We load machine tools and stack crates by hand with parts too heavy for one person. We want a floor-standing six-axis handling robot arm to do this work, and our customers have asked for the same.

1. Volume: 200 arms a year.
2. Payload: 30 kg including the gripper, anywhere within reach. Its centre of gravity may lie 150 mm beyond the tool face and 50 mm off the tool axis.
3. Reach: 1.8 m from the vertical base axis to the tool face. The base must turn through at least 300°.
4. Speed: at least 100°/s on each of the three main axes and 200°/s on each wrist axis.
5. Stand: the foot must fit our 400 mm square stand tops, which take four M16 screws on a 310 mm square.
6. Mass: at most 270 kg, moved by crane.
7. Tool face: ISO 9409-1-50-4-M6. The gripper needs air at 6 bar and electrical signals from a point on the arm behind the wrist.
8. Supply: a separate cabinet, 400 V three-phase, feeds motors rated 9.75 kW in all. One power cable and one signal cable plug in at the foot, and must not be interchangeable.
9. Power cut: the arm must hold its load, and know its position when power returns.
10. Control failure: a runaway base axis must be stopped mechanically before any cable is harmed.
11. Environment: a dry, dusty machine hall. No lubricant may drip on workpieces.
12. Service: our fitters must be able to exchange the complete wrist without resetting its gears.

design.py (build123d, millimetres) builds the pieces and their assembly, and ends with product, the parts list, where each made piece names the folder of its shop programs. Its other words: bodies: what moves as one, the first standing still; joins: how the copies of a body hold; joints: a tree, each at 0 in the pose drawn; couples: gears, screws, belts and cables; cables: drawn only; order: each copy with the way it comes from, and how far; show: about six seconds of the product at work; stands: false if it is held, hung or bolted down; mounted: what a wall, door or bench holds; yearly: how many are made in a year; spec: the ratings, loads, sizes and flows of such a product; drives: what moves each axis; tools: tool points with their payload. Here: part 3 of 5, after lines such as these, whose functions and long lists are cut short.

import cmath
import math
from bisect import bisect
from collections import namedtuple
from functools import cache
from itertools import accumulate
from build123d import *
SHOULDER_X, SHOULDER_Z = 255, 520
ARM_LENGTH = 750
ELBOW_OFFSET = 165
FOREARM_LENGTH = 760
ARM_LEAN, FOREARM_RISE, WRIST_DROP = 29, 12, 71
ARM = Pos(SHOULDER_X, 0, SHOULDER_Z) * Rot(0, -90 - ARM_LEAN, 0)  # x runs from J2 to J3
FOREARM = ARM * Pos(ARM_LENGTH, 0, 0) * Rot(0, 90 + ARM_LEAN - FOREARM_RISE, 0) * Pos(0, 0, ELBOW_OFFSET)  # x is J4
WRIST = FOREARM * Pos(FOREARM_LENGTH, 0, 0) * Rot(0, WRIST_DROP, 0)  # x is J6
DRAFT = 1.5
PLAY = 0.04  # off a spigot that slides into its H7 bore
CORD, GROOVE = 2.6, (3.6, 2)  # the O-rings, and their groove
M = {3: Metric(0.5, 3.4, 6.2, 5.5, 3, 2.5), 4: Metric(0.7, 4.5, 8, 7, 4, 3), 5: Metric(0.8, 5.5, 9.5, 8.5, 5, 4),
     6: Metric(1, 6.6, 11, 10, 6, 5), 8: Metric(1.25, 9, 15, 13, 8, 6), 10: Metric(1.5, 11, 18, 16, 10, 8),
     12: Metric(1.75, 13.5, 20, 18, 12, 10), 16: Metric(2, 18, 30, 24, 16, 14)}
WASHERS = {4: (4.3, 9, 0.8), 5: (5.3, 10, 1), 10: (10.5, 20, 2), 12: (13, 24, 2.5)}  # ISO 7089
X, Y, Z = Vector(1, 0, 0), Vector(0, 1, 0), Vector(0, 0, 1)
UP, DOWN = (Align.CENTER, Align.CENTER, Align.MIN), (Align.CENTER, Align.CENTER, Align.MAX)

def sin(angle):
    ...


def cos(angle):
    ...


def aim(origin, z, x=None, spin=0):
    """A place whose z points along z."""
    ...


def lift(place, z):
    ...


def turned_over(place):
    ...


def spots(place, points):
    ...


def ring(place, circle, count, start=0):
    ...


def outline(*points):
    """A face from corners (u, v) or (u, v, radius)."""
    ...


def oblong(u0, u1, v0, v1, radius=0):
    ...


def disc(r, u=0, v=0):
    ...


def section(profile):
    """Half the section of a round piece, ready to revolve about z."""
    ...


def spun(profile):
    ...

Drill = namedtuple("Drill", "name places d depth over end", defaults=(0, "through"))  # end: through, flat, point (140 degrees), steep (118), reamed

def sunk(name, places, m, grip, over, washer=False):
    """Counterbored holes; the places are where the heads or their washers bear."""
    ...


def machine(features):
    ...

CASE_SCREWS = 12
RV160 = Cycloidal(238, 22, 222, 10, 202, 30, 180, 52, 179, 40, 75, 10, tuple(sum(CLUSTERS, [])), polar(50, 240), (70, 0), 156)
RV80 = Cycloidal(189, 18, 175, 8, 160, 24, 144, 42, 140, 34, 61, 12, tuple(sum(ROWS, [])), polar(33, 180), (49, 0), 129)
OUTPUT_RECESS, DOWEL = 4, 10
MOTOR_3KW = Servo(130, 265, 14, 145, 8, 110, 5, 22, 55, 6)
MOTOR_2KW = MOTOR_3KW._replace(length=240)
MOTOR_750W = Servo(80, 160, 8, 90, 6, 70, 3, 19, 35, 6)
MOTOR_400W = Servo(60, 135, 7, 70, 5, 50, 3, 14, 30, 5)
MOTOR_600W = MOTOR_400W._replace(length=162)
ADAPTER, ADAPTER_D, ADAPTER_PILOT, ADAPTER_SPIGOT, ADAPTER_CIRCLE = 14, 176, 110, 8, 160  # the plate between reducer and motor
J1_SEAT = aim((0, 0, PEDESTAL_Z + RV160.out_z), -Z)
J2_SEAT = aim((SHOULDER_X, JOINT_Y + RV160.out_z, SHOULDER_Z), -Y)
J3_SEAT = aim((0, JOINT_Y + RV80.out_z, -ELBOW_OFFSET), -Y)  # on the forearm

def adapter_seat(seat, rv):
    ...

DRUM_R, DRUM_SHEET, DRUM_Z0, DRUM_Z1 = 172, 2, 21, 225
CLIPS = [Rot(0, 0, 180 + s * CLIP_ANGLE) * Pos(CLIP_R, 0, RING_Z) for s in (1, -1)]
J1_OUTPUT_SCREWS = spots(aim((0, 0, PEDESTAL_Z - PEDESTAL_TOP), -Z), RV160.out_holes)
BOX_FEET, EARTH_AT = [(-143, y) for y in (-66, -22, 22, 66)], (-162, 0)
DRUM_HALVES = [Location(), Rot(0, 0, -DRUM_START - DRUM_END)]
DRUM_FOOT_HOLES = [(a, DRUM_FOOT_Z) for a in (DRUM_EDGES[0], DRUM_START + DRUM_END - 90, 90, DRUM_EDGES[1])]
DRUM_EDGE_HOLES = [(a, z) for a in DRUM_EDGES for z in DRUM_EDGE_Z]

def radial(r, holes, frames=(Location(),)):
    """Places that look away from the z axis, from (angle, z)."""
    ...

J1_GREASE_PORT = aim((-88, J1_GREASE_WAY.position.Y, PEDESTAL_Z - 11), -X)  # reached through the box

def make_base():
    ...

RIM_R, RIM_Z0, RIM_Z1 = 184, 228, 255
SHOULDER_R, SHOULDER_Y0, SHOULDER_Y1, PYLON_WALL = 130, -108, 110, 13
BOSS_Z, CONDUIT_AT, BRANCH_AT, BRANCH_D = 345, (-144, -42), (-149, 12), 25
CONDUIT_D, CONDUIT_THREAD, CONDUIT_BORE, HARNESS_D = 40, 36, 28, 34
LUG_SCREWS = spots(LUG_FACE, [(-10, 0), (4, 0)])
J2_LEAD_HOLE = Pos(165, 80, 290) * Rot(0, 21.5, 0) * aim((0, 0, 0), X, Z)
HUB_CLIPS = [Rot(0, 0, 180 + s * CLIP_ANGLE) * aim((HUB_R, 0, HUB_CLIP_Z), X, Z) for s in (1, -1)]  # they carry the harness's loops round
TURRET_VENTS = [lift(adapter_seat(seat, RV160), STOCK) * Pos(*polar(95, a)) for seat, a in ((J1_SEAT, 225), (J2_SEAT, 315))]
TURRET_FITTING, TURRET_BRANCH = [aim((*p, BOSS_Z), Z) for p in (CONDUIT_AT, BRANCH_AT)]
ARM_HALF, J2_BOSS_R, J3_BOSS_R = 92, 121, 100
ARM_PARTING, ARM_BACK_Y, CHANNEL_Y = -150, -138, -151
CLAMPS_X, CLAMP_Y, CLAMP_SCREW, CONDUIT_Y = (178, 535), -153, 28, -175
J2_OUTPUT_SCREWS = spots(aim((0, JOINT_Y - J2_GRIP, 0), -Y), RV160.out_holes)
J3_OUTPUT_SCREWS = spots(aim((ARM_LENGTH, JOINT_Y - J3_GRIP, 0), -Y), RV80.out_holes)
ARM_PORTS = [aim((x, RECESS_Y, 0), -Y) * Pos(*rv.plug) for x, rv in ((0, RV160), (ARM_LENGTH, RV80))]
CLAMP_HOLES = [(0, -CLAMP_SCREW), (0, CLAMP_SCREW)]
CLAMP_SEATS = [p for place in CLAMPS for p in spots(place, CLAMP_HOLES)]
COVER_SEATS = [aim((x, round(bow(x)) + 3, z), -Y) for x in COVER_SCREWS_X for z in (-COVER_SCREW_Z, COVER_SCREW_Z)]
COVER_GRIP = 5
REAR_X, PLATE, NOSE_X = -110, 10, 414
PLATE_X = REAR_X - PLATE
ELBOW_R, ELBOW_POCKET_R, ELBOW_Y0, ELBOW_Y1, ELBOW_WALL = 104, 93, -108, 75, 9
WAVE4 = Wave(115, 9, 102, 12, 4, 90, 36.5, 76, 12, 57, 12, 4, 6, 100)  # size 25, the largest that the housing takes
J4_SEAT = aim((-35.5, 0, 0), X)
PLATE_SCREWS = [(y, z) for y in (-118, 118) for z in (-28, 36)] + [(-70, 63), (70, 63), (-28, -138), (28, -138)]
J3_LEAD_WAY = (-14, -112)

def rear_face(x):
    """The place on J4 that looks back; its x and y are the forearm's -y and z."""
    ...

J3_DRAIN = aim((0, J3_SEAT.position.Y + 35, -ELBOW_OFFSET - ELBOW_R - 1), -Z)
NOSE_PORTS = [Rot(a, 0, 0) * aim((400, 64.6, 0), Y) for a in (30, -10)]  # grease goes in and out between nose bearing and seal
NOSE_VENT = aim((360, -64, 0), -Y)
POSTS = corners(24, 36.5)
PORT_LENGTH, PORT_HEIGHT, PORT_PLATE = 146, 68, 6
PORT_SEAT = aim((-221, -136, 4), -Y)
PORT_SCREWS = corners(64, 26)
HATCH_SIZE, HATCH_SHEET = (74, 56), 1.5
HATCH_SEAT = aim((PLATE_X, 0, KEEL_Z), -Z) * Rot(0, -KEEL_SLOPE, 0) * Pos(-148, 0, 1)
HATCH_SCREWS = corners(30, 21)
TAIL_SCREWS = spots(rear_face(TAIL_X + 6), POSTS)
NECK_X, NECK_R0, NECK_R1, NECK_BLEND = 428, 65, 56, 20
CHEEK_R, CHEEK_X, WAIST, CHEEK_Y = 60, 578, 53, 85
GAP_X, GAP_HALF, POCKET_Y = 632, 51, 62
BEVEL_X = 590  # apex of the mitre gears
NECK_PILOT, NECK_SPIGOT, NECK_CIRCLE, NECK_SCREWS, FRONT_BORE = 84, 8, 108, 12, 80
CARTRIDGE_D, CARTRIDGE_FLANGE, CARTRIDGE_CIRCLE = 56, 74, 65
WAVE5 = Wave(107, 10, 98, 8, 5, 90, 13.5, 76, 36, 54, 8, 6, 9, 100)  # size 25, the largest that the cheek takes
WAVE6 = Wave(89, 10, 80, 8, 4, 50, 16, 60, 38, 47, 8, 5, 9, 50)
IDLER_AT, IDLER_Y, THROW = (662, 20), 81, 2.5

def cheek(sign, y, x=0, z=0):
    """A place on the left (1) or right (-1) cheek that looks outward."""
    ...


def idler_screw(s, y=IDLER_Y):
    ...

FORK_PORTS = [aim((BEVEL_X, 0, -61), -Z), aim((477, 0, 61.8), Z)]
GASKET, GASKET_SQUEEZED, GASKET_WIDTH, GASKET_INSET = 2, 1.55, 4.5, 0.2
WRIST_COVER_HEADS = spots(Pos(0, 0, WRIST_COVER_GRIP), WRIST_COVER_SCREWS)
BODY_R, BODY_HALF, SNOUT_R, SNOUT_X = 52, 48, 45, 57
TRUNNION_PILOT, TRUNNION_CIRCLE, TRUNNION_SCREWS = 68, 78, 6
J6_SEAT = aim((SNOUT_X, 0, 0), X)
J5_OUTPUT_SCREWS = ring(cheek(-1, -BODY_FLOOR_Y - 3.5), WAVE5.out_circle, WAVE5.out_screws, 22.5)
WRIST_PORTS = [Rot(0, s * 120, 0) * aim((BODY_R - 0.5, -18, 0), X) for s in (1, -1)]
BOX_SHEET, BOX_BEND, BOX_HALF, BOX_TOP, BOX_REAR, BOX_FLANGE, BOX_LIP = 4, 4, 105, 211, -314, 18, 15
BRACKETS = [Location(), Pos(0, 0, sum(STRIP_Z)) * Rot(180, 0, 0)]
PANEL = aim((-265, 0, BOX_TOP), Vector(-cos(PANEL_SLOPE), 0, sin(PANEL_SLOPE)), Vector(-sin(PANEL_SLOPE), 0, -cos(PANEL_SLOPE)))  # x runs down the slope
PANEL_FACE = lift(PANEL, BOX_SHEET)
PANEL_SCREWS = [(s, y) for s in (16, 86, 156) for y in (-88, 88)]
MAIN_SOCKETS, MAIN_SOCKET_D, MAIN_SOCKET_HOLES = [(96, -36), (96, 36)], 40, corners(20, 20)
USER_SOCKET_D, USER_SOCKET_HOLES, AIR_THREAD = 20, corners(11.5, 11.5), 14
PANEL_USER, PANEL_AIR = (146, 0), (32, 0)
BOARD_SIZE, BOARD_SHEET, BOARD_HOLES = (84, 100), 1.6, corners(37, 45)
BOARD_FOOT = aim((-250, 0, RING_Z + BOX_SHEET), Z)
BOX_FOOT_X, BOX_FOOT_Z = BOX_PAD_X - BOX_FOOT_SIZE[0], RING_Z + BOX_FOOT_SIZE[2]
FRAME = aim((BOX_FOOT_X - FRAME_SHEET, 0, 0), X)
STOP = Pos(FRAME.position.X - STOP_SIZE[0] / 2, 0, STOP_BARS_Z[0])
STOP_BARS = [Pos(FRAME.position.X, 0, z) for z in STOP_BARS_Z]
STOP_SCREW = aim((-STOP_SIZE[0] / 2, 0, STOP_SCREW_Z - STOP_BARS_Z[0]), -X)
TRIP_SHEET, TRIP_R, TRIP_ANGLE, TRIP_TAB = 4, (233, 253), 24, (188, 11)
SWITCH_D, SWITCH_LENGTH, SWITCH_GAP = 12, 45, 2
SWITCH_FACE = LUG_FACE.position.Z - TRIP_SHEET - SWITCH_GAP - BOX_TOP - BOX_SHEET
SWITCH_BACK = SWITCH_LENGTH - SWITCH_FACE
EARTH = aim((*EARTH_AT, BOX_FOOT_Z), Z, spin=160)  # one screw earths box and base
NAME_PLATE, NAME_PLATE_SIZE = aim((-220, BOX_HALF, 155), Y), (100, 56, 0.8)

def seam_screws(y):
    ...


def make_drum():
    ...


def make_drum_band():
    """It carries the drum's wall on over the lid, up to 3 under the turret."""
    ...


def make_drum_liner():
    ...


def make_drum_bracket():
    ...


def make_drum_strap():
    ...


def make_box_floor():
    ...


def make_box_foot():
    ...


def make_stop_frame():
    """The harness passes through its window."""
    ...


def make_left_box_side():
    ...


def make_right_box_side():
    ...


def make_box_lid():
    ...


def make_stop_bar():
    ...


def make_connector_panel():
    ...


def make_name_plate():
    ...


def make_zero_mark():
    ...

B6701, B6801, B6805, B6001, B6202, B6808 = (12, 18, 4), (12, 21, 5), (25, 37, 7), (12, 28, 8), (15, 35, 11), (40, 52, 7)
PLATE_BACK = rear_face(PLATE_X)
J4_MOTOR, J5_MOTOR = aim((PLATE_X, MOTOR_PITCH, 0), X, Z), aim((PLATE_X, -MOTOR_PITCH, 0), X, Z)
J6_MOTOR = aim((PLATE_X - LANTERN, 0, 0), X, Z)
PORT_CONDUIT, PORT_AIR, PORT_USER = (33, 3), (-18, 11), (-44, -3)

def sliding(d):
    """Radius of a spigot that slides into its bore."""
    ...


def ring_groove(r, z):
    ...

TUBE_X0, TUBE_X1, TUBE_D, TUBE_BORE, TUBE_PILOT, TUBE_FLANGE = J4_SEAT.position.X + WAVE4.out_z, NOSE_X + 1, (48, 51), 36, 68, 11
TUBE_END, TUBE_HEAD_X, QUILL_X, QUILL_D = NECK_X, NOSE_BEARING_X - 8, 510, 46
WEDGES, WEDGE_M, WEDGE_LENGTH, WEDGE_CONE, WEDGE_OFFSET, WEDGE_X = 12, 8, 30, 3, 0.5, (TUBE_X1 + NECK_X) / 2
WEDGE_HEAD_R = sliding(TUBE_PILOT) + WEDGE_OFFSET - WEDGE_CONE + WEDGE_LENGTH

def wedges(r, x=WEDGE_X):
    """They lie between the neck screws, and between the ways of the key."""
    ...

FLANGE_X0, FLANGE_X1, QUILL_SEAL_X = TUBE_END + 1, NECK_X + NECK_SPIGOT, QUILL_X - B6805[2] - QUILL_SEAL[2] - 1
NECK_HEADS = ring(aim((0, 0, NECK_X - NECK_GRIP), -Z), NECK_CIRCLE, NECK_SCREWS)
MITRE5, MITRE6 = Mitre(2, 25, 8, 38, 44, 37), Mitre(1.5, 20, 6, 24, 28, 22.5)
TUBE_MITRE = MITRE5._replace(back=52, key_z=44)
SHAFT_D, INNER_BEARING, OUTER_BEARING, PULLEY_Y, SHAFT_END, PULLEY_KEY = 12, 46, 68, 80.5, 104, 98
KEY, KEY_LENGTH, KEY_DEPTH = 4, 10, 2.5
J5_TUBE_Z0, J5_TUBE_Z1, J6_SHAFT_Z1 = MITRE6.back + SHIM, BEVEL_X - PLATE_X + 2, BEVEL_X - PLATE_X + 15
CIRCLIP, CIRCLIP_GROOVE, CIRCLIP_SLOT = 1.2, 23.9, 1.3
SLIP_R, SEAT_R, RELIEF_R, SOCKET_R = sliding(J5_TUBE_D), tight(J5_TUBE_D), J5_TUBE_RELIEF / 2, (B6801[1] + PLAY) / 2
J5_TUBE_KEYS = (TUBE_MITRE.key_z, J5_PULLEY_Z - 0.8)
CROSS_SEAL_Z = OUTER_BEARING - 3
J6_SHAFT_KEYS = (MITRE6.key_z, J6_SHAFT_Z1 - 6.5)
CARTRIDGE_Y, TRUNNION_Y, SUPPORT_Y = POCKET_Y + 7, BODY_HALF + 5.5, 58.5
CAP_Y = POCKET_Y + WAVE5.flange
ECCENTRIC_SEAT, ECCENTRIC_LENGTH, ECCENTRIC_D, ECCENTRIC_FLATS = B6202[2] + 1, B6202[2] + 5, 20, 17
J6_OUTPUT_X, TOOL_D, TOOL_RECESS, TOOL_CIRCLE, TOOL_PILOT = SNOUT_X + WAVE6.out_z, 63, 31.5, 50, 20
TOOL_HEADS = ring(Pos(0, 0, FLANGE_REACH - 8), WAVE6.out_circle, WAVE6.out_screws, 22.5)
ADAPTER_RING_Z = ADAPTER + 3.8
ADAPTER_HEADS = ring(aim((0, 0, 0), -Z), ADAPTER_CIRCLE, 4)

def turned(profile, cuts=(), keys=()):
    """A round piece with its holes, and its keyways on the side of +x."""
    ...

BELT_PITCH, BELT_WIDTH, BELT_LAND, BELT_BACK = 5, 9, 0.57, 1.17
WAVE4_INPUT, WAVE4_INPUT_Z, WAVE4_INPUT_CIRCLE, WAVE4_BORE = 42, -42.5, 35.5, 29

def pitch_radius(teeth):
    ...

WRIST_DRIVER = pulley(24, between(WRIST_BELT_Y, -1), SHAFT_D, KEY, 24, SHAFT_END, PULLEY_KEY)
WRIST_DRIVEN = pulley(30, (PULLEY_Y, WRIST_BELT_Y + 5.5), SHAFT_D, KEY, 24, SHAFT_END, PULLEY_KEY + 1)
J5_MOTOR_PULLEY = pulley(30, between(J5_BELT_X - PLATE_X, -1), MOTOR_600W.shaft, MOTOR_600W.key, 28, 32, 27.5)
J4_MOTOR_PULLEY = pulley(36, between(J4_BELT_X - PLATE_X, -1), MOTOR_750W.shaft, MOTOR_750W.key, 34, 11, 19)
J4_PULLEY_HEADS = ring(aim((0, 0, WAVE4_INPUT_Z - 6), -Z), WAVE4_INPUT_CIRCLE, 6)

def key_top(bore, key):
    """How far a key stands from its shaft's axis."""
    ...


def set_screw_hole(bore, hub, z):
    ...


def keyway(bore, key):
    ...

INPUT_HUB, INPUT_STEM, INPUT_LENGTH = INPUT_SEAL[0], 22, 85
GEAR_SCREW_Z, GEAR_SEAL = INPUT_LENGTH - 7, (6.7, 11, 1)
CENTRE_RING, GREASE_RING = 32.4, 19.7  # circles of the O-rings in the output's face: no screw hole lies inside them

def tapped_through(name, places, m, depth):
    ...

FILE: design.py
@cache
def make_cycloidal_case(rv):
    r, bore = sliding(rv.pilot), rv.out_d / 2 + 0.3
    with BuildPart() as case:
        revolve(section([(bore, -rv.pilot_length), (r, -rv.pilot_length, 1), *ring_groove(r, -6),
                         (r, 0), (rv.d / 2, 0, 0.5), (rv.d / 2, rv.flange, 1), (r - 2, rv.flange), (r - 2, rv.out_z - 8, 1), (bore, rv.out_z - 8)]))
        machine([Drill("Case screws", ring(Pos(0, 0, rv.flange), rv.circle, CASE_SCREWS, 15), M[rv.m].clear, rv.flange)])
    return case.part


def output_taps(rv):
    return [tapped_through("Output screws", spots(Pos(0, 0, rv.out_z), rv.out_holes), rv.out_m, 23)]


@cache
def make_cycloidal_output(rv):
    r, step, face = sliding(rv.out_d), MOTOR_3KW.shaft_length + 4 - rv.motor - ADAPTER, Pos(0, 0, rv.out_z)
    with BuildPart() as carrier:
        revolve(section([(INPUT_HUB / 2 + 1, -rv.gear_length), (rv.gear_d / 2, -rv.gear_length, 2), (rv.gear_d / 2, -rv.pilot_length - 0.5), (r, -rv.pilot_length - 0.5), (r, rv.out_z, 1),
                         (INPUT_STEM / 2 + 1, rv.out_z), (INPUT_STEM / 2 + 1, step), (INPUT_HUB / 2 + 1, step)]))
        with BuildSketch(Plane(face)):
            for centre, circle in (((0, 0), CENTRE_RING), (rv.plug, GREASE_RING)):
                with Locations(centre):
                    Circle((circle + GROOVE[0]) / 2)
                    Circle((circle - GROOVE[0]) / 2, mode=Mode.SUBTRACT)
        extrude(amount=-GROOVE[1], mode=Mode.SUBTRACT)
        machine([*output_taps(rv), Drill("Dowel", spots(face, [rv.dowel]), DOWEL, DOWEL, 0, "flat"), Drill("Grease way", spots(face, [rv.plug]), 12, rv.out_z + rv.gear_length)])
    return carrier.part


@cache
def make_input_gear():
    """The reducer's input gear, as it sits on the motor."""
    m = MOTOR_3KW
    with BuildPart() as gear:
        revolve(section([(m.shaft / 2, 8), (INPUT_HUB / 2, 8, 1), (INPUT_HUB / 2, m.shaft_length + 3, 1), (INPUT_STEM / 2, m.shaft_length + 3), (INPUT_STEM / 2, INPUT_LENGTH, 1),
                         (6, INPUT_LENGTH), (6, GEAR_SCREW_Z), (M[6].clear / 2, GEAR_SCREW_Z), (M[6].clear / 2, m.shaft_length), (m.shaft / 2, m.shaft_length)]))
        extrude(keyway(m.shaft, m.key), m.shaft_length - 1, mode=Mode.SUBTRACT)
    return gear.part


CAP_D, CAP_LENGTH, SOCKET_LENGTH = 78, 50, 10
POWER_SOCKET, ENCODER_SOCKET, BRAKE_SOCKET = 28, 20, 14


def motor_sockets(m):
    """Roots of the power, the encoder and the brake socket; they look along x."""
    return (aim((m.frame / 2 + 20, 0, CAP_LENGTH + 45 - m.length), X), aim((CAP_D / 2 + 22, 0, 20 - m.length), X),
            aim((m.frame / 2 + 3, 28, CAP_LENGTH + 11 - m.length), X))


def lead_outlets(m):
    """The keyed plugs of a wrist motor's power and encoder leads, drawn as one with its case"""
    return [aim((m.frame / 2 + 4.5, -6, z), Y) for z in (-m.frame / 2 - 26.5, 18 - m.length)]


@cache
def make_motor_case(m):
    half, large = m.frame / 2, m.frame > 100
    stack, notch = m.length - (CAP_LENGTH if large else 0), 0.16 * m.frame
    with BuildPart() as case:
        with BuildSketch():
            Rectangle(m.frame, m.frame)
            Circle(m.circle / 2 + 0.075 * m.frame + 1, mode=Mode.INTERSECT)
            with PolarLocations(m.circle / 2, 4, 45):
                Circle(M[m.m].clear / 2, mode=Mode.SUBTRACT)
        extrude(amount=-m.flange)
        Cylinder(sliding(m.pilot), m.pilot_length, align=UP)
        with BuildSketch(Plane.XY.offset(-m.flange)) as body:
            Rectangle(m.frame - 2, m.frame - 2)
            with PolarLocations(m.circle / 2 - M[m.m].head / 2 - 1 + notch, 4, 45):
                Circle(notch, mode=Mode.SUBTRACT)
            Circle(m.circle / 2 + 2, mode=Mode.INTERSECT)
        extrude(amount=m.flange - stack)
        if large:
            with BuildSketch(Plane.XY.offset(-m.flange - 12)):  # cooling ribs
                with PolarLocations(half, 4):
                    with GridLocations(1, 10, 1, 6):
                        Rectangle(10, 5)
            extrude(amount=m.flange + 42 - stack, mode=Mode.SUBTRACT)
            with Locations((0, 0, -stack)):
                Cylinder(0.4 * m.frame, 8, align=DOWN)
                Cylinder(CAP_D / 2, CAP_LENGTH, align=DOWN)
                with PolarLocations(58, 4, 45):  # tie screws
                    Cylinder(4, 4, align=DOWN)
            fillet(case.faces().sort_by(Axis.Z)[0].edges(), 3)
            for root, d, width, depth in zip(motor_sockets(m), (POWER_SOCKET, ENCODER_SOCKET, BRAKE_SOCKET), (46, 38, 18), (26, 32, 10)):
                with Locations(root):
                    Box(width, width, depth, align=DOWN)
                    Cylinder(d / 2, SOCKET_LENGTH, align=UP)
        else:
            with Locations(lead_outlets(m)):
                Box(12, 16, 12, align=DOWN)
        add(spun(rotor_profile(m, 0.5, m.pilot_length + 1)), mode=Mode.SUBTRACT)
    return case.part


def rotor_profile(m, gap, end):
    r, drum, back = m.shaft / 2 + gap, 0.26 * m.frame + gap, -0.55 * m.length - gap
    return [(0, back - 25), (r, back - 25), (r, back), (drum, back), (drum, gap - 20), (r, gap - 20), (r, end, 0.5 - gap), (0, end)]


def fitted_key(shaft, key, z0, z1):
    with BuildPart() as bar:
        with BuildSketch(Plane((key_top(shaft, key), 0, (z0 + z1) / 2), x_dir=Z, z_dir=X)):
            SlotOverall(z1 - z0, key)
        extrude(amount=-key)
    return bar.part


SHAFT_TAP = [tapped_through("Gear screw", [Pos(0, 0, MOTOR_3KW.shaft_length)], 6, 16)]


@cache
def make_motor_rotor(m):
    with BuildPart() as rotor:
        revolve(section(rotor_profile(m, 0, m.shaft_length)))
        add(fitted_key(m.shaft, m.key, 11, m.shaft_length - 1))
        machine(SHAFT_TAP if m.frame > 100 else [])
    return rotor.part


PLUG_RUN, PLUG_LEG = 64, 44


@cache
def make_motor_plug(d):
    """An angled plug: it goes onto its socket along z, and its lead leaves along x."""
    r = d / 2
    with BuildPart() as plug:
        revolve(section([(r, 0), (r + 3.5, 0, 1), (r + 3.5, 16, 1), (r + 0.5, 16), (r + 0.5, 22), (r + 2.5, 22), (r + 2.5, 30), (r, 30), (r, PLUG_RUN + r, 0.6 * r),
                         (0, PLUG_RUN + r), (0, SOCKET_LENGTH + 0.5), (r, SOCKET_LENGTH + 0.5)]))
        add(aim((0, 0, PLUG_RUN - 2), X) * spun([(0, 0), (r - 1, 0), (r - 1, 22), (r + 2, 22), (r + 2, 32), (r - 3, 32), (r - 3, PLUG_LEG), (0, PLUG_LEG)]))
        with Locations(aim((PLUG_LEG - 4, 0, PLUG_RUN - 2), X)):  # cable clamp
            Box(d + 8, 8, 7)
    return plug.part


BRAKE_PLUG_END = 48


def make_brake_plug():
    r = BRAKE_SOCKET / 2
    return turned([(r, 0), (r + 2.5, 0, 1), (r + 2.5, 14, 1), (r + 1, 14), (r + 1, 32), (4, BRAKE_PLUG_END), (0, BRAKE_PLUG_END), (0, SOCKET_LENGTH + 0.5), (r, SOCKET_LENGTH + 0.5)])


def wave_taps(w, start=0):
    return [tapped_through("Output screws", ring(Pos(0, 0, w.out_z), w.out_circle, w.out_screws, start), w.out_m, w.out_depth)]


def wave_case(w, profile, top, start):
    with BuildPart() as case:
        revolve(section(profile))
        machine([Drill("Case screws", ring(Pos(0, 0, top), w.circle, w.screws, start), M[w.m].clear, w.flange)])
    return case.part


def make_j4_reducer_case():
    w = WAVE4
    return wave_case(w, [(18, -w.back), (w.pilot / 2, -w.back, 1), (w.pilot / 2, -w.flange), (w.d / 2, -w.flange), (w.d / 2, 0), (sliding(w.pilot), 0), (sliding(w.pilot), w.out_z - 1, 0.5),
                         (w.out_d / 2 + 0.5, w.out_z - 1), (w.out_d / 2 + 0.5, -7), (18, -7)], 0, 15)


def make_j4_reducer_output():
    w = WAVE4
    return turned([(18, -6.7), (w.out_d / 2, -6.7), (w.out_d / 2, w.out_z, 0.2), (18, w.out_z)], wave_taps(w))


J4_INPUT_TAPS = [tapped_through("Pulley screws", ring(aim((0, 0, WAVE4_INPUT_Z), -Z), WAVE4_INPUT_CIRCLE, 6), 3, 4.5)]

def make_j4_reducer_input():
    return turned([(WAVE4_BORE / 2, WAVE4_INPUT_Z), (WAVE4_INPUT / 2, WAVE4_INPUT_Z), (WAVE4_INPUT / 2, -WAVE4.back - 0.4), (17.5, -WAVE4.back - 0.4),
                   (17.5, WAVE4.out_z + 1), (WAVE4_BORE / 2, WAVE4.out_z + 1)], J4_INPUT_TAPS)


def make_j5_reducer_case():
    w = WAVE5
    return wave_case(w, [(8.5, -w.back), (33.5, -w.back, 1), (33.5, -w.flange), (w.d / 2, -w.flange, 0.5), (w.d / 2, 0), (sliding(w.pilot), 0), (sliding(w.pilot), 8, 0.5), (43, 8), (43, w.out_z - 2.5, 1),
                         (w.out_d / 2 + 0.5, w.out_z - 2.5), (w.out_d / 2 + 0.5, 14), (30, 14), (30, 0), (8.5, 0)], 0, 22.5)


def make_j5_reducer_output():
    w = WAVE5
    return turned([(0, 14.3), (28.8, 14.3), (28.8, 2), (29.6, 2), (29.6, 14.3), (sliding(w.out_d), 14.3), (sliding(w.out_d), w.out_z, 0.3), (0, w.out_z)], wave_taps(w, 22.5))


def make_j5_reducer_input():
    """Wave generator and shaft; z counts outward from the middle of the fork, as on the cross shafts."""
    with BuildPart() as shaft:
        revolve(section([(0, POCKET_Y - 14.2), (28.6, POCKET_Y - 14.2), (28.6, POCKET_Y - 0.1), (8, POCKET_Y - 0.1), (8, PULLEY_Y), (SHAFT_D / 2, PULLEY_Y), (SHAFT_D / 2, SHAFT_END, 0.5), (0, SHAFT_END)]))
        add(fitted_key(SHAFT_D, KEY, PULLEY_KEY - 10, PULLEY_KEY + 5))
    return shaft.part


def make_j6_reducer_case():
    w = WAVE6
    return wave_case(w, [(8.5, -w.back), (sliding(w.pilot), -w.back, 0.5), (sliding(w.pilot), 0), (w.d / 2, 0), (w.d / 2, w.flange, 0.5), (36, w.flange), (36, 22), (35.4, 22), (35.4, 23), (36, 23), (36, w.out_z - 1.5, 1),
                         (w.out_d / 2 + 0.5, w.out_z - 1.5), (w.out_d / 2 + 0.5, 18), (24, 18), (24, 4), (8.5, 4)], w.flange, 22.5)


def make_j6_reducer_output():
    w = WAVE6
    return turned([(0, 18.3), (22.8, 18.3), (22.8, 6), (23.6, 6), (23.6, 18.3), (w.out_d / 2, 18.3), (w.out_d / 2, w.out_z, 0.3), (TOOL_PILOT / 2, w.out_z), (TOOL_PILOT / 2, w.out_z - 4), (0, w.out_z - 4)], wave_taps(w, 22.5))


def make_j6_reducer_input():
    """Wave generator and shaft; z counts from J5."""
    with BuildPart() as shaft:
        revolve(section([(0, 12), (SHAFT_D / 2, 12, 0.5), (SHAFT_D / 2, MITRE6.back), (8, MITRE6.back), (8, SNOUT_X + 4.1), (22.6, SNOUT_X + 4.1), (22.6, SNOUT_X + 18.2), (0, SNOUT_X + 18.2)]))
        add(fitted_key(SHAFT_D, KEY, MITRE6.key_z - 8, MITRE6.key_z + 5))
    return shaft.part


@cache
def make_mitre_gear(g, bore):
    """A Zerol mitre gear with its apex at the origin and a tooth on the side of +x. Its teeth are drawn straight"""
    r, cone = g.module * g.teeth / 2, g.module * g.teeth / math.sqrt(2)
    toe, spur = 1 - g.face / cone, g.teeth * math.sqrt(2)

    def heel(h):
        return r + h / math.sqrt(2), r - h / math.sqrt(2)

    def involute(angle):
        return math.tan(angle) - angle

    def half_gap(h):
        flank = math.acos(min(cone * cos(20) / (cone + h), 1))
        return math.pi / g.teeth - math.sqrt(2) * (math.pi / (2 * spur) + involute(math.radians(20)) - involute(flank)) + 0.04 * g.module / r

    root, tip, rim = heel(-1.25 * g.module), heel(g.module), heel(-2.2 * g.module)
    with BuildPart() as gear:
        revolve(section([(bore / 2, root[1] * toe), (root[0] * toe, root[1] * toe), (tip[0] * toe, tip[1] * toe), tip, rim, (g.hub / 2, rim[1]), (g.hub / 2, g.back, 0.5), (bore / 2, g.back, 0.3)]))
        flank = [(heel(k * g.module), half_gap(k * g.module)) for k in (-1.24, -0.7, -0.25, 0.2, 0.6, 1.1)]
        rays = [Vector(p[0] * math.cos(a), s * p[0] * math.sin(a), p[1]) for s in (1, -1) for p, a in flank[::s]]
        gap = Solid.make_loft([Wire.make_polygon([ray * (reach * math.sqrt(2) / (ray.X + ray.Z)) for ray in rays]) for reach in (cone * toe - 1, cone + 1)], True)
        with PolarLocations(0, g.teeth, 180 / g.teeth):
            add(gap, mode=Mode.SUBTRACT)
        extrude(keyway(bore, KEY), g.back, mode=Mode.SUBTRACT)
        machine([set_screw_hole(bore, g.hub, g.key_z)])
    return gear.part


def belt_way(wheels):
    """The arcs of a belt's pitch line as (centre, radius, first heading, turn, straight run that follows). A wheel is (centre, radius), negative for an idler on the back."""
    runs = [(b - a) / complex(math.sqrt(abs(b - a) ** 2 - (q - r) ** 2), q - r) for (a, r), (b, q) in zip(wheels, wheels[1:] + wheels[:1])]
    return [(a, r, before, math.copysign(cmath.phase(after / before) * math.copysign(1, r) % math.tau, r), ((b - a) / after).real)
            for (a, r), (b, _), before, after in zip(wheels, wheels[1:] + wheels[:1], runs[-1:] + runs, runs)]


@cache
def make_belt(small, large, centres, idler=None):
    """An endless belt round pulleys at the origin and on +x, with a tooth on -x. An idler (x, y, d) presses on its back from +y."""
    wheels = [(0j, pitch_radius(small)), (complex(centres), pitch_radius(large))]
    arcs = belt_way(wheels + [(complex(*idler[:2]), -idler[2] / 2 - BELT_BACK)] if idler else wheels)
    starts = [0, *accumulate(r * turn + run for _, r, _, turn, run in arcs)]
    length, teeth = starts[-1], round(starts[-1] / BELT_PITCH)

    def at(s, h):
        k = bisect(starts, s % length) - 1
        (centre, r, heading, turn, _), s = arcs[k], s % length - starts[k]
        point = centre + heading * cmath.rect(1, min(s, r * turn) / r) * complex(max(s - r * turn, 0), -r - h)
        return point.real, point.imag, 0

    tooth, first = [(-1.55, 0), (-1.3, 1.2), (-0.55, 1.95), (0.55, 1.95), (1.3, 1.2), (1.55, 0)], arcs[0][1] * cmath.phase(-1j / arcs[0][2])
    inside = [at(first + k * length / teeth + u, 0.04 - BELT_LAND - depth) for k in range(teeth) for u, depth in tooth]
    with BuildPart() as belt:
        with BuildLine() as back:
            for s, (_, r, _, turn, run) in zip(starts, arcs):
                ThreePointArc(*[at(s + r * turn * part, BELT_BACK) for part in (0, 0.5, 1)])
                Line(*[at(s + r * turn + run * part, BELT_BACK) for part in (0, 1)])
        extrude(Face(back.wire(), [Wire.make_polygon(inside)]), BELT_WIDTH / 2, dir=Z, both=True)
    return belt.part


COUPLING_Z = (13, 43)


def make_coupling():
    m, (z0, z1) = MOTOR_400W, COUPLING_Z
    with BuildPart() as coupling:
        revolve(section([(m.shaft / 2, z0), (15, z0, 0.5), (15, z0 + 11), (13, z0 + 11), (13, z1 - 11), (15, z1 - 11), (15, z1, 0.5), (SHAFT_D / 2, z1),
                         (SHAFT_D / 2, m.shaft_length + 0.5), (m.shaft / 2, m.shaft_length + 0.5)]))
        extrude(keyway(m.shaft, m.key), m.shaft_length + 0.5, mode=Mode.SUBTRACT)
        extrude(keyway(SHAFT_D, KEY), z1, mode=Mode.SUBTRACT)
    return coupling.part


@cache
def sleeve(bore, d, length):
    with BuildPart() as part:
        revolve(section([(bore / 2, 0, 0.3), (d / 2, 0, 0.3), (d / 2, length, 0.3), (bore / 2, length, 0.3)]))
    return part.part


def bearing_rings(size):
    bore, d, width = size
    split = bore + 0.32 * (d - bore)
    return sleeve(split + 0.2, d, width), sleeve(bore, split, width)


@cache
def floating_rings(bearing_size):
    """The row of balls, which alone holds the floating outer ring, is drawn as a bead on the inner ring"""
    bore, d, width = bearing_size
    ball, rings = (d - bore) / 4, []
    for size, bead, mode in (((d - 1.4 * ball, d), 1.02 * ball, Mode.SUBTRACT), ((bore, bore + 1.4 * ball), ball, Mode.ADD)):
        with BuildPart() as bearing_ring:
            add(sleeve(*size, width))
            with Locations((0, 0, width / 2)):
                Torus((bore + d) / 4, bead / 2, mode=mode)
        rings.append(bearing_ring.part)
    return rings


def make_lip_seal(size):
    r, big, w = size[0] / 2, size[1] / 2, size[2]
    k = min((big - r) / 7, 1)
    edge, web = min(k, 0.7), min(0.4 * w, 2.5)
    return turned([(r + 2 * k, 0), (big, 0, edge), (big, w, edge), (big - 1.8 * k, w), (big - 1.8 * k, web), (r + 3 * k, web), (r + 3.5 * k, w - 0.5), (r + 2.3 * k, w - 0.5),
                   (r, 0.72 * w), (r + 2 * k, web)])


def make_end_cap():
    r = FRONT_BORE / 2
    return turned([(0, -2), (r - 3, -2), (r - 3, -10), (r, -10, 0.7), (r, 0), (0, 0)])


@cache
def make_o_ring(circle, cord=CORD):
    with BuildPart() as o_ring:
        Torus(circle / 2, cord / 2)
    return o_ring.part


def make_washer(bore, d, thickness):
    return turned([(bore / 2, 0), (d / 2, 0), (d / 2, thickness), (bore / 2, thickness)])


def make_eye_bolt():
    with BuildPart() as bolt:
        revolve(section([(0, -20.5), (6, -20.5, 1), (6, 0), (15, 0), (15, 4.5), (3.4, 10), (0, 10)]))
        with Locations(Location((0, 0, 26), (90, 0, 0))):
            Torus(21, 6)
    return bolt.part


def hex_socket(across, top, depth):
    with BuildSketch(Plane.XY.offset(top)) as key:
        RegularPolygon(across / 2, 6, major_radius=False)
    extrude(key.sketch, -depth, mode=Mode.SUBTRACT)


@cache
def cap_screw(m, length):
    size = M[m]
    with BuildPart() as screw:
        revolve(section([(0, -length), (m / 2, -length, 0.5), (m / 2, 0), (size.head / 2, 0), (size.head / 2, size.height, m / 12), (0, size.height)]))
        hex_socket(size.key, size.height, 0.55 * m)
    return screw.part


@cache
def button_screw(m, length):
    head, height = 0.95 * m, 0.55 * m
    with BuildPart() as screw:
        revolve(section([(0, -length), (m / 2, -length, 0.4), (m / 2, 0), (head, 0), (head, 0.15 * height), (0.8 * head, 0.6 * height), (0.42 * head, height), (0, height)]))
        hex_socket(0.62 * m, height, 0.7 * height)
    return screw.part


@cache
def cone_screw(m, length):
    with BuildPart() as screw:
        revolve(section([(0, -length), (m / 2 - WEDGE_CONE, -length), (m / 2, WEDGE_CONE - length), (m / 2, 0, 0.6), (0, 0)]))
        hex_socket(m / 2, 0, 5)
    return screw.part


def make_set_screw():
    with BuildPart() as screw:
        revolve(section([(0, -4), (2, -4, 0.45), (2, 0), (0, 0)]))
        hex_socket(2, 0, 1.9)
    return screw.part


def make_grease_plug():
    with BuildPart() as plug:
        revolve(section([(0, -8), (5, -8, 0.6), (5, 0, 0.6), (0, 0)]))
        hex_socket(5, 0, 4)
    return plug.part


@cache
def make_dowel(d, length):
    return turned([(0, 0), (d / 2, 0, 0.6), (d / 2, length, 0.6), (0, length)])


def make_key():
    with BuildPart() as key:
        with BuildSketch():
            SlotOverall(KEY_LENGTH, KEY)
        extrude(amount=KEY)
    return key.part


STANDOFF_M = 3  # both threads, major diameter
STANDOFF_PITCH = 0.5  # thread pitch
STANDOFF_L = 10  # length of the hexagon, the height that it gives
STANDOFF_STUD = 6  # stud length
STANDOFF_AF = 5.5  # width across flats
STANDOFF_DEPTH = 6  # female thread depth


def make_standoff_standoff():
    up, down = (Align.CENTER, Align.CENTER, Align.MIN), (Align.CENTER, Align.CENTER, Align.MAX)
    with BuildPart() as standoff:
        Cylinder(0.59 * STANDOFF_AF, STANDOFF_L, align=up)
        chamfer(standoff.edges().filter_by(GeomType.CIRCLE), 0.08 * STANDOFF_AF)  # turned ends, which cut the hexagon's corners
        with BuildSketch():
            RegularPolygon(STANDOFF_AF / 2, 6, major_radius=False, rotation=30)
        extrude(amount=STANDOFF_L, mode=Mode.INTERSECT)
        with Locations((0, 0, STANDOFF_L)):
            Cylinder(STANDOFF_M / 2, STANDOFF_DEPTH, align=down, mode=Mode.SUBTRACT)  # female thread, at its major diameter
        Cylinder(STANDOFF_M / 2 - 0.65 * STANDOFF_PITCH, 1.5 * STANDOFF_PITCH, align=down)  # undercut
        with Locations((0, 0, -1.5 * STANDOFF_PITCH)):
            Cylinder(STANDOFF_M / 2, STANDOFF_STUD - 1.5 * STANDOFF_PITCH, align=down)  # stud
        chamfer(standoff.edges().group_by(Axis.Z)[0], 0.6 * STANDOFF_PITCH)
    return standoff.part


CIRCLIP_LUG, CIRCLIP_WIDTH, CIRCLIP_GAP, CIRCLIP_EAR, CIRCLIP_HOLE = 4.4, 3, 4.2, 4, 2


def make_circlip():
    inner, across = CIRCLIP_GROOVE / 2, (CIRCLIP_GAP + CIRCLIP_EAR) / 2
    with BuildPart() as clip:
        with BuildSketch() as flat:
            with Locations((0, 0.2 * CIRCLIP_WIDTH)):
                Circle(inner + 0.8 * CIRCLIP_WIDTH)  # off centre: the ring thins towards its lugs
            with Locations((-across, -0.6 * inner), (across, -0.6 * inner)):
                Rectangle(CIRCLIP_EAR, inner + CIRCLIP_LUG, align=(Align.CENTER, Align.MAX))
            Circle(inner + CIRCLIP_LUG, mode=Mode.INTERSECT)
            Circle(inner, mode=Mode.SUBTRACT)
            Rectangle(CIRCLIP_GAP, inner + 2 * CIRCLIP_LUG, align=(Align.CENTER, Align.MAX), mode=Mode.SUBTRACT)
            fillet(flat.vertices(), 0.15 * CIRCLIP_WIDTH)
            down = math.sqrt((inner + CIRCLIP_LUG - CIRCLIP_HOLE) ** 2 - across ** 2)
            with Locations((-across, -down), (across, -down)):
                Circle(CIRCLIP_HOLE / 2, mode=Mode.SUBTRACT)
        extrude(amount=CIRCLIP)
    return clip.part


LUG, LUG_REACH, LUG_BARREL, LOCK_WASHER = 0.8, 17, 4.4, 0.8


def make_earth_lug():
    with BuildPart() as lug:
        with BuildSketch():
            Circle(4.75)
            add(oblong(0, 9, -1.7, 1.7))
            Circle(2.65, mode=Mode.SUBTRACT)
        extrude(amount=LUG)
        add(aim((7, 0, LUG_BARREL / 2), X) * Solid.make_cylinder(LUG_BARREL / 2, LUG_REACH - 7))
    return lug.part


GUARD_D = 32  # the spring guard round each loop of the harness
CLIP_BAND, CLIP_BORE, CLIP_REACH = 1.5, GUARD_D, 27


def make_harness_clip():
    r = CLIP_BORE / 2 + CLIP_BAND
    with BuildPart() as clip:
        with BuildSketch(Plane.XZ):
            add([disc(r, -CLIP_REACH, r), oblong(-CLIP_REACH, 6, 0, CLIP_BAND)])
            add(disc(CLIP_BORE / 2, -CLIP_REACH, r), mode=Mode.SUBTRACT)
        extrude(amount=6, both=True)
        Cylinder(M[5].clear / 2, 10, mode=Mode.SUBTRACT)
    return clip.part


def make_cable_bush(hole):
    r = hole / 2
    return turned([(r - 1.2, -8), (r, -8, 0.6), (r, 0), (r + 3, 0), (r + 3, 2.5, 1), (r - 1.2, 2.5, 0.8)])


FITTING_HEIGHT = 24


def make_conduit_fitting():
    r = CONDUIT_D / 2 + 0.5
    return turned([(CONDUIT_BORE / 2, -10), (CONDUIT_THREAD / 2, -10), (CONDUIT_THREAD / 2, 0), (26, 0), (26, 7, 1), (23.5, 7), (23.5, 10), (25, 10), (25, FITTING_HEIGHT, 1.5),
                   (r, FITTING_HEIGHT), (r, 5), (CONDUIT_BORE / 2, 5)])


CLAMP_GRIP = 38


def make_conduit_clamp():
    rise = CLAMP_Y - CONDUIT_Y
    with BuildPart() as clamp:
        extrude(Plane.YZ * outline((-35, 0), (35, 0), (35, 2 * rise - 1, 5), (-35, 2 * rise - 1, 5)), 9, both=True)
        extrude(Plane.YZ * disc(CONDUIT_D / 2 + 0.5, 0, rise), 9, both=True, mode=Mode.SUBTRACT)
        machine(sunk("Clamp screw", spots(Pos(0, 0, CLAMP_GRIP), CLAMP_HOLES), 5, CLAMP_GRIP, 2 * rise - CLAMP_GRIP))
    return clamp.part


SOCKET_FLANGE, SOCKET_NOSE, SOCKET_BACK, MAIN_PLUG_END = 3, 20, 16, 108
POWER_KEYS, SIGNAL_KEYS = (0, 120), (0, 180)  # the two are coded, so that neither plug enters the other's socket


def panel_socket(d, holes, m, keys=()):
    with BuildPart() as socket:
        with BuildSketch():
            RectangleRounded(2 * holes[0][0] + 2.4 * m, 2 * holes[0][0] + 2.4 * m, 3)
            with Locations(holes):
                Circle(M[m].clear / 2, mode=Mode.SUBTRACT)
        extrude(amount=SOCKET_FLANGE)
        nose = SOCKET_NOSE * d / MAIN_SOCKET_D + 2
        revolve(section([(0, -SOCKET_BACK), (d / 2, -SOCKET_BACK), (d / 2, nose), (d / 2 - 2, nose), (d / 2 - 2, 5), (0, 5)]))
        for angle in keys:
            extrude(Location((0, 0, 5), angle) * oblong(d / 2 - 4, d / 2 - 1, -1.5, 1.5), nose - 5)
    return socket.part


def make_main_plug(keys):
    r, floor = MAIN_SOCKET_D / 2, SOCKET_NOSE + 2.5
    with BuildPart() as plug:
        revolve(section([(r, 8), (r + 3, 8, 1), (r + 3, 26, 1), (r + 0.5, 26), (r + 0.5, 30), (r + 2, 30), (r + 2, 40), (r, 40), (r - 5, 76), (r - 3, 76), (r - 3, 83, 1), (11, 83),
                         (10, MAIN_PLUG_END), (0, MAIN_PLUG_END), (0, 6), (r - 2.3, 6, 0.5), (r - 2.3, floor), (r, floor)]))
        for angle in keys:
            extrude(Location((0, 0, 5), angle) * oblong(r - 4.3, r - 1, -1.8, 1.8), floor - 5, mode=Mode.SUBTRACT)
    return plug.part


DUST_CAP_HEIGHT = 16


def make_dust_cap():
    r = MAIN_SOCKET_D / 2
    return turned([(0, 0), (r + 2, 0, 3), (r + 2, DUST_CAP_HEIGHT), (r, DUST_CAP_HEIGHT), (r, 3), (0, 3)])


AIR_BACK = 14


def make_air_fitting():
    with BuildPart() as fitting:
        with BuildSketch():
            RegularPolygon(8.5, 6, major_radius=False)
        extrude(amount=5)
        revolve(section([(0, -AIR_BACK), (AIR_THREAD / 2, -AIR_BACK), (AIR_THREAD / 2, 12, 1), (0, 12)]))
        Hole(3.1)
    return fitting.part


def make_end_switch():
    """The sensor, drawn as one with its lock nut"""
    with BuildPart() as switch:
        with BuildSketch():
            RegularPolygon(8.5, 6, major_radius=False)
        extrude(amount=4)
        revolve(section([(0, -SWITCH_BACK), (SWITCH_D / 2, -SWITCH_BACK), (SWITCH_D / 2, SWITCH_FACE, 0.5), (0, SWITCH_FACE)]))
    return switch.part


# ---------------------------------------------------------------- where things sit
WORLD = Location()
J3_CASE = FOREARM * J3_SEAT
J2_OUTPUT, J3_OUTPUT = ARM * aim((0, J2_SEAT.position.Y, 0), -Y), ARM * aim((ARM_LENGTH, J3_SEAT.position.Y, 0), -Y)
J1_MOTOR = lift(aim(adapter_seat(J1_SEAT, RV160).position, -Z, -X), -ADAPTER)
J2_MOTOR = lift(aim(adapter_seat(J2_SEAT, RV160).position, -Y, -Z), -ADAPTER)
J3_MOTOR = FOREARM * lift(aim(adapter_seat(J3_SEAT, RV80).position, -Y, -Z), -ADAPTER)
# name: case, output, motor, reducer, servo, body of the case, body of the output
MAIN_JOINTS = {"J1": (J1_SEAT, J1_SEAT, J1_MOTOR, RV160, MOTOR_3KW, "turret", "base"),
               "J2": (J2_SEAT, J2_OUTPUT, J2_MOTOR, RV160, MOTOR_3KW, "turret", "lower arm"),
               "J3": (J3_CASE, J3_OUTPUT, J3_MOTOR, RV80, MOTOR_2KW, "elbow", "lower arm")}
MAIN_MOTORS = [J1_MOTOR, J2_MOTOR, J3_MOTOR]
POWER_PLUGS, ENCODER_PLUGS = [[motor * motor_sockets(m)[k] * Rot(0, 0, 0 if j == "J1" else 180) for j, (_, _, motor, _, m, _, _) in MAIN_JOINTS.items()] for k in (0, 1)]
BRAKE_PLUGS = [motor * motor_sockets(m)[2] for _, _, motor, _, m, _, _ in MAIN_JOINTS.values()]

J4_AXIS = FOREARM * aim((0, 0, 0), X)
J4_CASE = FOREARM * J4_SEAT
J4_ROTOR, J5_ROTOR = [FOREARM * aim(motor.position, X, Y) for motor in (J4_MOTOR, J5_MOTOR)]
APEX = (BEVEL_X, 0, 0)
J5_LONG, J6_LONG = FOREARM * aim(APEX, -X, Y, 180), FOREARM * aim(APEX, -X, -Y, 180 / MITRE6.teeth)
J5_CROSS, J6_CROSS = FOREARM * aim(APEX, Y, -X), FOREARM * aim(APEX, -Y, -X)
J6_ROTOR = turned_over(lift(J6_LONG, BEVEL_X - J6_MOTOR.position.X))
DRIVEN_SPIN = 180 / WRIST_DRIVEN.teeth
J5_INPUT, J6_RELAY = [FOREARM * aim((FOREARM_LENGTH, 0, 0), Y * s, X, DRIVEN_SPIN) for s in (1, -1)]
J6_INPUT = WRIST * aim((0, 0, 0), X, -Y, 180 / MITRE6.teeth - DRIVEN_SPIN - WRIST_DROP)
J5_CASE, J5_OUTPUT = FOREARM * aim((FOREARM_LENGTH, POCKET_Y, 0), -Y), WRIST * aim((0, POCKET_Y, 0), -Y)
J6_CASE, J6_AXIS = WRIST * J6_SEAT, WRIST * aim((0, 0, 0), X)
TRUNNION_AT, CAP_AT = WRIST * cheek(-1, 0), FOREARM * cheek(-1, 0, FOREARM_LENGTH)
CROSS_SHAFTS = [J5_CROSS, J6_CROSS, J6_RELAY]
IDLERS = [FOREARM * idler_screw(s) * Pos(THROW, 0) for s in (1, -1)]
WRIST_IDLER = (IDLER_AT[0] - BEVEL_X, IDLER_AT[1], B6202[1])
GASKETS = [FOREARM * cheek(s, CHEEK_Y) for s in (1, -1)]
WRIST_COVERS = [lift(p, GASKET_SQUEEZED) for p in GASKETS]
PORT_FACE = FOREARM * lift(PORT_SEAT, PORT_PLATE)
PORT_FITTING = PORT_FACE * Pos(*PORT_CONDUIT)
USER_SOCKETS, AIR_FITTINGS = [PANEL_FACE * Pos(*PANEL_USER), PORT_FACE * Pos(*PORT_USER)], [PANEL_FACE * Pos(*PANEL_AIR), PORT_FACE * Pos(*PORT_AIR)]
DUST_CAPS = [aim((-315, y, DUST_CAP_HEIGHT), -Z) for y in (62, -62)]
GREASE_PLUGS = [J1_GREASE_PORT, *TURRET_VENTS, *[ARM * p for p in ARM_PORTS], FOREARM * J3_DRAIN,  # an inlet and an outlet for each reducer
                *[FOREARM * p for p in NOSE_PORTS + FORK_PORTS], *[WRIST * p for p in WRIST_PORTS], FOREARM * NOSE_VENT]
SMALL_BUSHES = [TURRET_BRANCH, J2_LEAD_HOLE, aim((*BRANCH_AT, RIM_Z0), -Z)]
LARGE_BUSHES = [aim((*CONDUIT_AT, RIM_Z0 + 0.5), -Z), FOREARM * PLATE_BACK * Pos(*J3_LEAD_WAY)]
POWER_IN, SIGNAL_IN = spots(PANEL_FACE, MAIN_SOCKETS)
BOARD = lift(BOARD_FOOT, STANDOFF_L)
TUBE_BEARINGS = [lift(J4_AXIS, x) for x in (QUILL_X - B6805[2], FLANGE_X0, PLATE_X - 2)]
CROSS_BEARINGS = [lift(shaft, z) for shaft in CROSS_SHAFTS for z in (INNER_BEARING, OUTER_BEARING)]
SHAFT_BEARINGS = [lift(J5_LONG, z) for z in (J5_TUBE_Z0, J5_TUBE_Z1 - B6801[2])]
CROSS_SEALS = [turned_over(lift(shaft, CROSS_SEAL_Z)) for shaft in CROSS_SHAFTS]
SLIP_D = SHAFT_D - PLAY
KEYS = [shaft * aim((d / 2 - KEY_DEPTH, 0, z), X, Z) for shaft, d, zs in (
    (J5_LONG, 2 * SLIP_R, J5_TUBE_KEYS), (J6_LONG, SLIP_D, J6_SHAFT_KEYS), (J5_CROSS, SLIP_D, (MITRE5.key_z, PULLEY_KEY)),
    (J6_CROSS, SLIP_D, (MITRE6.key_z, PULLEY_KEY)), (J6_RELAY, SLIP_D, (MITRE6.key_z, PULLEY_KEY))) for z in zs]
SET_SCREWS = [shaft * aim((key_top(d, key) + 4, 0, z), X) for shaft, d, key, z in (
    (J5_LONG, 2 * SLIP_R, KEY, TUBE_MITRE.key_z), (J6_LONG, SLIP_D, KEY, MITRE6.key_z),
    (J5_CROSS, SLIP_D, KEY, MITRE5.key_z), (J5_CROSS, SLIP_D, KEY, WRIST_DRIVER.screw_z),
    (J6_CROSS, SLIP_D, KEY, MITRE6.key_z), (J6_CROSS, SLIP_D, KEY, WRIST_DRIVER.screw_z),
    (J6_RELAY, SLIP_D, KEY, MITRE6.key_z), (J6_RELAY, SLIP_D, KEY, WRIST_DRIVEN.screw_z),
    (J5_INPUT, SHAFT_D, KEY, WRIST_DRIVEN.screw_z), (J6_INPUT, SHAFT_D, KEY, MITRE6.key_z),
    (J4_ROTOR, MOTOR_750W.shaft, MOTOR_750W.key, J4_MOTOR_PULLEY.screw_z), (J5_ROTOR, MOTOR_600W.shaft, MOTOR_600W.key, J5_MOTOR_PULLEY.screw_z))]


def on_rim(axis, angle, r, z, lean=0):
    """A place on a round face about the axis, whose radius grows along z at the angle lean."""
    return axis * Rot(0, 0, angle) * aim((r, 0, z), Vector(cos(lean), 0, -sin(lean)), Vector(sin(lean), 0, cos(lean)))


def on_draft(axis, angle, r, parting, z, draft):
    """The same on a casting that has the radius r at its parting."""
    return on_rim(axis, angle, r - abs(z - parting) * sin(draft) / cos(draft), z, math.copysign(draft, parting - z))


J1_MARK, J2_MARK, J3_MARK, J5_MARK = 162, 0, 25, 60  # angles at the joints' zeros
J2_AXIS, J3_AXIS, J5_AXIS = cheek(-1, 0, SHOULDER_X, SHOULDER_Z), FOREARM * cheek(-1, 0, 0, -ELBOW_OFFSET), CAP_AT
# body, the piece that bears it, place
ZERO_MARKS = [("base", "Box lid", Rot(0, 0, J1_MARK) * Pos(RIM_R + 8, 0, BOX_TOP + BOX_SHEET)), ("turret", "Turret", on_rim(WORLD, J1_MARK, RIM_R, RIM_Z0 + 7)),
              ("turret", "Turret", on_draft(J2_AXIS, J2_MARK, SHOULDER_R, 0, 94, 1)),
              *[("lower arm", "Lower arm", on_draft(ARM * cheek(-1, 0, x), angle - 90, r, -ARM_PARTING, 123, DRAFT))
                for x, angle, r in ((0, J2_MARK, J2_BOSS_R), (ARM_LENGTH, J3_MARK, J3_BOSS_R))],
              ("elbow", "Elbow housing", on_draft(J3_AXIS, J3_MARK, ELBOW_R + 2, 0, 101, 1.55)),
              ("elbow", "Elbow housing", on_rim(J4_AXIS, 90, 64.9, NOSE_X - 7, 1)), ("fork", "J4 flange", on_rim(J4_AXIS, 90, NECK_R0, (TUBE_X1 + NECK_X) / 2)),
              ("fork", "Fork", on_draft(J5_AXIS, J5_MARK, CHEEK_R + 1.5, 0, GAP_HALF + 6, 1)),
              ("wrist", "Wrist body", on_draft(TRUNNION_AT, J5_MARK, BODY_R, 0, BODY_HALF - 6, DRAFT)),
              ("wrist", "J6 reducer case", on_rim(J6_AXIS, 90, 36, SNOUT_X + 30)), ("flange", "Tool flange", on_rim(J6_AXIS, 90, TOOL_D / 2, J6_OUTPUT_X + 6))]


def on(frame, places, rise=0):
    return [frame * lift(p, rise) for p in places]


def motor_screws(place, m):
    return ring(turned_over(lift(place, -m.flange)), m.circle, 4, 45)


J4_FEET, J5_FEET = motor_screws(FOREARM * J4_MOTOR, MOTOR_750W), motor_screws(FOREARM * J5_MOTOR, MOTOR_600W)
# Cap screws are of class 12.9, and are tightened as 8.8 where they bear on bare aluminium. Every screw goes in with medium thread locker.
# The connector panel, the rear cover, the port plate and the hatch go on with a bead of flange sealant.
Screws = namedtuple("Screws", "body standard m length places")
CAP, BUTTON, CONE = "ISO4762", "ISO7380", "ISO4027"
SCREWS = {
    "Drum screw": Screws("base", BUTTON, 5, 6, radial(DRUM_R + DRUM_SHEET, DRUM_EDGE_HOLES, DRUM_HALVES)),
    "Drum foot screw": Screws("base", BUTTON, 5, 8, radial(DRUM_R + DRUM_SHEET, DRUM_FOOT_HOLES, DRUM_HALVES)),
    "Box screw": Screws("base", CAP, 12, 40, spots(Pos(0, 0, BOX_FOOT_Z), BOX_FEET)),
    "Seam screw": Screws("base", BUTTON, 4, 8, seam_screws(BOX_HALF)),
    "Panel screw": Screws("base", BUTTON, 4, 8, spots(PANEL_FACE, PANEL_SCREWS)),
    "Socket screw": Screws("base", BUTTON, 4, 8, [p for at in spots(lift(PANEL_FACE, SOCKET_FLANGE), MAIN_SOCKETS) for p in spots(at, MAIN_SOCKET_HOLES)]),
    "Base user screw": Screws("base", BUTTON, 3, 8, spots(lift(USER_SOCKETS[0], SOCKET_FLANGE), USER_SOCKET_HOLES)),
    "Board screw": Screws("base", BUTTON, 3, 6, spots(lift(BOARD, BOARD_SHEET), BOARD_HOLES)),
    "Earth screw": Screws("base", BUTTON, 5, 30, [lift(EARTH, LUG + LOCK_WASHER)]),
    "Clip screw": Screws("base", BUTTON, 5, 10, on(WORLD, CLIPS, CLIP_BAND)),
    "Hub clip screw": Screws("turret", BUTTON, 5, 10, on(WORLD, HUB_CLIPS, CLIP_BAND)),
    "Stop screw": Screws("base", CAP, 8, 40, [STOP * STOP_SCREW]),
    "Lug screw": Screws("turret", BUTTON, 6, 16, on(WORLD, LUG_SCREWS, TRIP_SHEET)),

    "J1 output screw": Screws("base", CAP, 10, 40, J1_OUTPUT_SCREWS),
    "J2 output screw": Screws("lower arm", CAP, 10, 50, on(ARM, J2_OUTPUT_SCREWS, WASHERS[10][2])),
    "J3 output screw": Screws("lower arm", CAP, 12, 50, on(ARM, J3_OUTPUT_SCREWS, WASHERS[12][2])),
    **{name: row for j, (case, _, motor, rv, m, body, _) in MAIN_JOINTS.items() for name, row in (
        (f"{j} case screw", Screws(body, CAP, rv.m, 40 if rv is RV160 else 35, ring(lift(case, rv.flange), rv.circle, CASE_SCREWS, 15))),
        (f"{j} adapter screw", Screws(body, CAP, 8, 25, on(motor, ADAPTER_HEADS))),
        (f"{j} motor screw", Screws(body, CAP, m.m, 25, motor_screws(motor, m))),
        (f"{j} gear screw", Screws(f"{j} rotor", CAP, 6, 35, [lift(motor, GEAR_SCREW_Z + GEAR_SEAL[2])])))},
    "Clamp screw": Screws("lower arm", CAP, 5, 45, on(ARM, CLAMP_SEATS, CLAMP_GRIP)),
    "Arm cover screw": Screws("lower arm", CAP, 5, 16, on(ARM, COVER_SEATS, COVER_GRIP)),
    "J4 case screw": Screws("elbow", CAP, 4, 16, ring(turned_over(lift(J4_CASE, -WAVE4.flange)), WAVE4.circle, WAVE4.screws, 15)),
    "J4 output screw": Screws("fork", CAP, 4, 16, ring(lift(J4_AXIS, TUBE_X0 + TUBE_FLANGE), WAVE4.out_circle, WAVE4.out_screws)),
    "J4 pulley screw": Screws("J4 input", CAP, 3, 10, on(J4_CASE, J4_PULLEY_HEADS)),
    "Plate screw": Screws("elbow", CAP, 6, 16, on(FOREARM, spots(PLATE_BACK, PLATE_SCREWS), -6.5)),
    "Post screw": Screws("elbow", CAP, 5, 20, on(FOREARM, spots(turned_over(rear_face(REAR_X)), POSTS))),
    "J4 motor screw": Screws("elbow", CAP, 5, 16, on(WORLD, J4_FEET, WASHERS[5][2])),
    "J5 motor screw": Screws("elbow", CAP, 4, 16, on(WORLD, J5_FEET, WASHERS[4][2])),
    "J6 motor screw": Screws("elbow", CAP, 5, 60, motor_screws(FOREARM * J6_MOTOR, MOTOR_400W)),
    "Rear cover screw": Screws("elbow", CAP, 5, 16, on(FOREARM, TAIL_SCREWS)),
    "Port screw": Screws("elbow", CAP, 5, 12, spots(PORT_FACE, PORT_SCREWS)),
    "Port user screw": Screws("elbow", BUTTON, 3, 8, spots(lift(USER_SOCKETS[1], SOCKET_FLANGE), USER_SOCKET_HOLES)),
    "Hatch screw": Screws("elbow", BUTTON, 4, 8, on(FOREARM, spots(HATCH_SEAT, HATCH_SCREWS), HATCH_SHEET)),
    "Neck screw": Screws("fork", CAP, 6, 16, on(J4_AXIS, NECK_HEADS)),
    "Tube screw": Screws("fork", CONE, WEDGE_M, WEDGE_LENGTH, on(J4_AXIS, wedges(WEDGE_HEAD_R))),
    "Cartridge screw": Screws("fork", CAP, 4, 16, [p for shaft in (J5_CROSS, J6_CROSS) for p in ring(lift(shaft, CARTRIDGE_Y), CARTRIDGE_CIRCLE, 4, 45)]),
    "J5 case screw": Screws("fork", CAP, 5, 20, ring(FOREARM * cheek(1, CAP_Y, FOREARM_LENGTH), WAVE5.circle, WAVE5.screws, 22.5)),
    "Bearing cap screw": Screws("fork", CAP, 5, 20, ring(lift(CAP_AT, CAP_Y), WAVE5.circle, WAVE5.screws, 22.5)),
    "Idler screw": Screws("fork", CAP, 6, 25, [FOREARM * idler_screw(s, IDLER_Y + ECCENTRIC_LENGTH) for s in (1, -1)]),
    "Wrist cover screw": Screws("fork", CAP, 4, 20, [p for at in WRIST_COVERS for p in on(at, WRIST_COVER_HEADS)]),
    "J5 output screw": Screws("wrist", CAP, 6, 12, on(WRIST, J5_OUTPUT_SCREWS)),
    "Trunnion screw": Screws("wrist", CAP, 4, 12, ring(lift(TRUNNION_AT, TRUNNION_Y), TRUNNION_CIRCLE, TRUNNION_SCREWS, 30)),
    "J6 case screw": Screws("wrist", CAP, 4, 16, ring(lift(J6_CASE, WAVE6.flange), WAVE6.circle, WAVE6.screws, 22.5)),
    "Tool flange screw": Screws("flange", CAP, 5, 20, on(J6_AXIS, TOOL_HEADS))}


def screws(name):
    row = SCREWS[name]
    return [place * {CAP: cap_screw, BUTTON: button_screw, CONE: cone_screw}[row.standard](row.m, row.length) for place in row.places]


def each(places, piece):
    return [place * piece for place in places]


def o_rings(joint):
    """Places and circles of the rings on the case's pilot, on the adapter's spigot, and round the two holes in the output's face."""
    case, output, motor, rv, *_ = MAIN_JOINTS[joint]
    sunk_by = GROOVE[1] - CORD / 2
    face = lift(output, rv.out_z - sunk_by)
    return [(lift(case, -6), rv.pilot - 2 * sunk_by), (lift(motor, ADAPTER_RING_Z), ADAPTER_PILOT - 2 * sunk_by), (face, CENTRE_RING), (face * Pos(*rv.plug), GREASE_RING)]


def o_ring(joint, k):
    place, circle = o_rings(joint)[k]
    return place * make_o_ring(circle)


def spigot_ring(d):
    """The O-ring in the groove of a spigot that slides into the bore d."""
    return make_o_ring(d - 2 * GROOVE[1] + CORD)


if __name__ == "__main__":
    assembly = Compound(children=[
        WORLD * make_base(),  # Base
        *each(DRUM_HALVES, make_drum()),  # Drum
        *each(DRUM_HALVES, make_drum_liner()),  # Drum liner
        *each(BRACKETS, make_drum_bracket()),  # Drum bracket
        WORLD * make_drum_strap(),  # Drum strap
        WORLD * make_drum_band(),  # Drum band
        WORLD * make_box_floor(),  # Box floor
        WORLD * make_box_foot(),  # Box foot
        FRAME * make_stop_frame(),  # Stop frame
        WORLD * make_left_box_side(),  # Left box side
        WORLD * make_right_box_side(),  # Right box side
        WORLD * make_box_lid(),  # Box lid
        PANEL * make_connector_panel(),  # Connector panel
        NAME_PLATE * make_name_plate(),  # Name plate
        *each([place for _, _, place in ZERO_MARKS], make_zero_mark()),  # Zero mark
        *each(STOP_BARS, make_stop_bar()),  # Stop bar
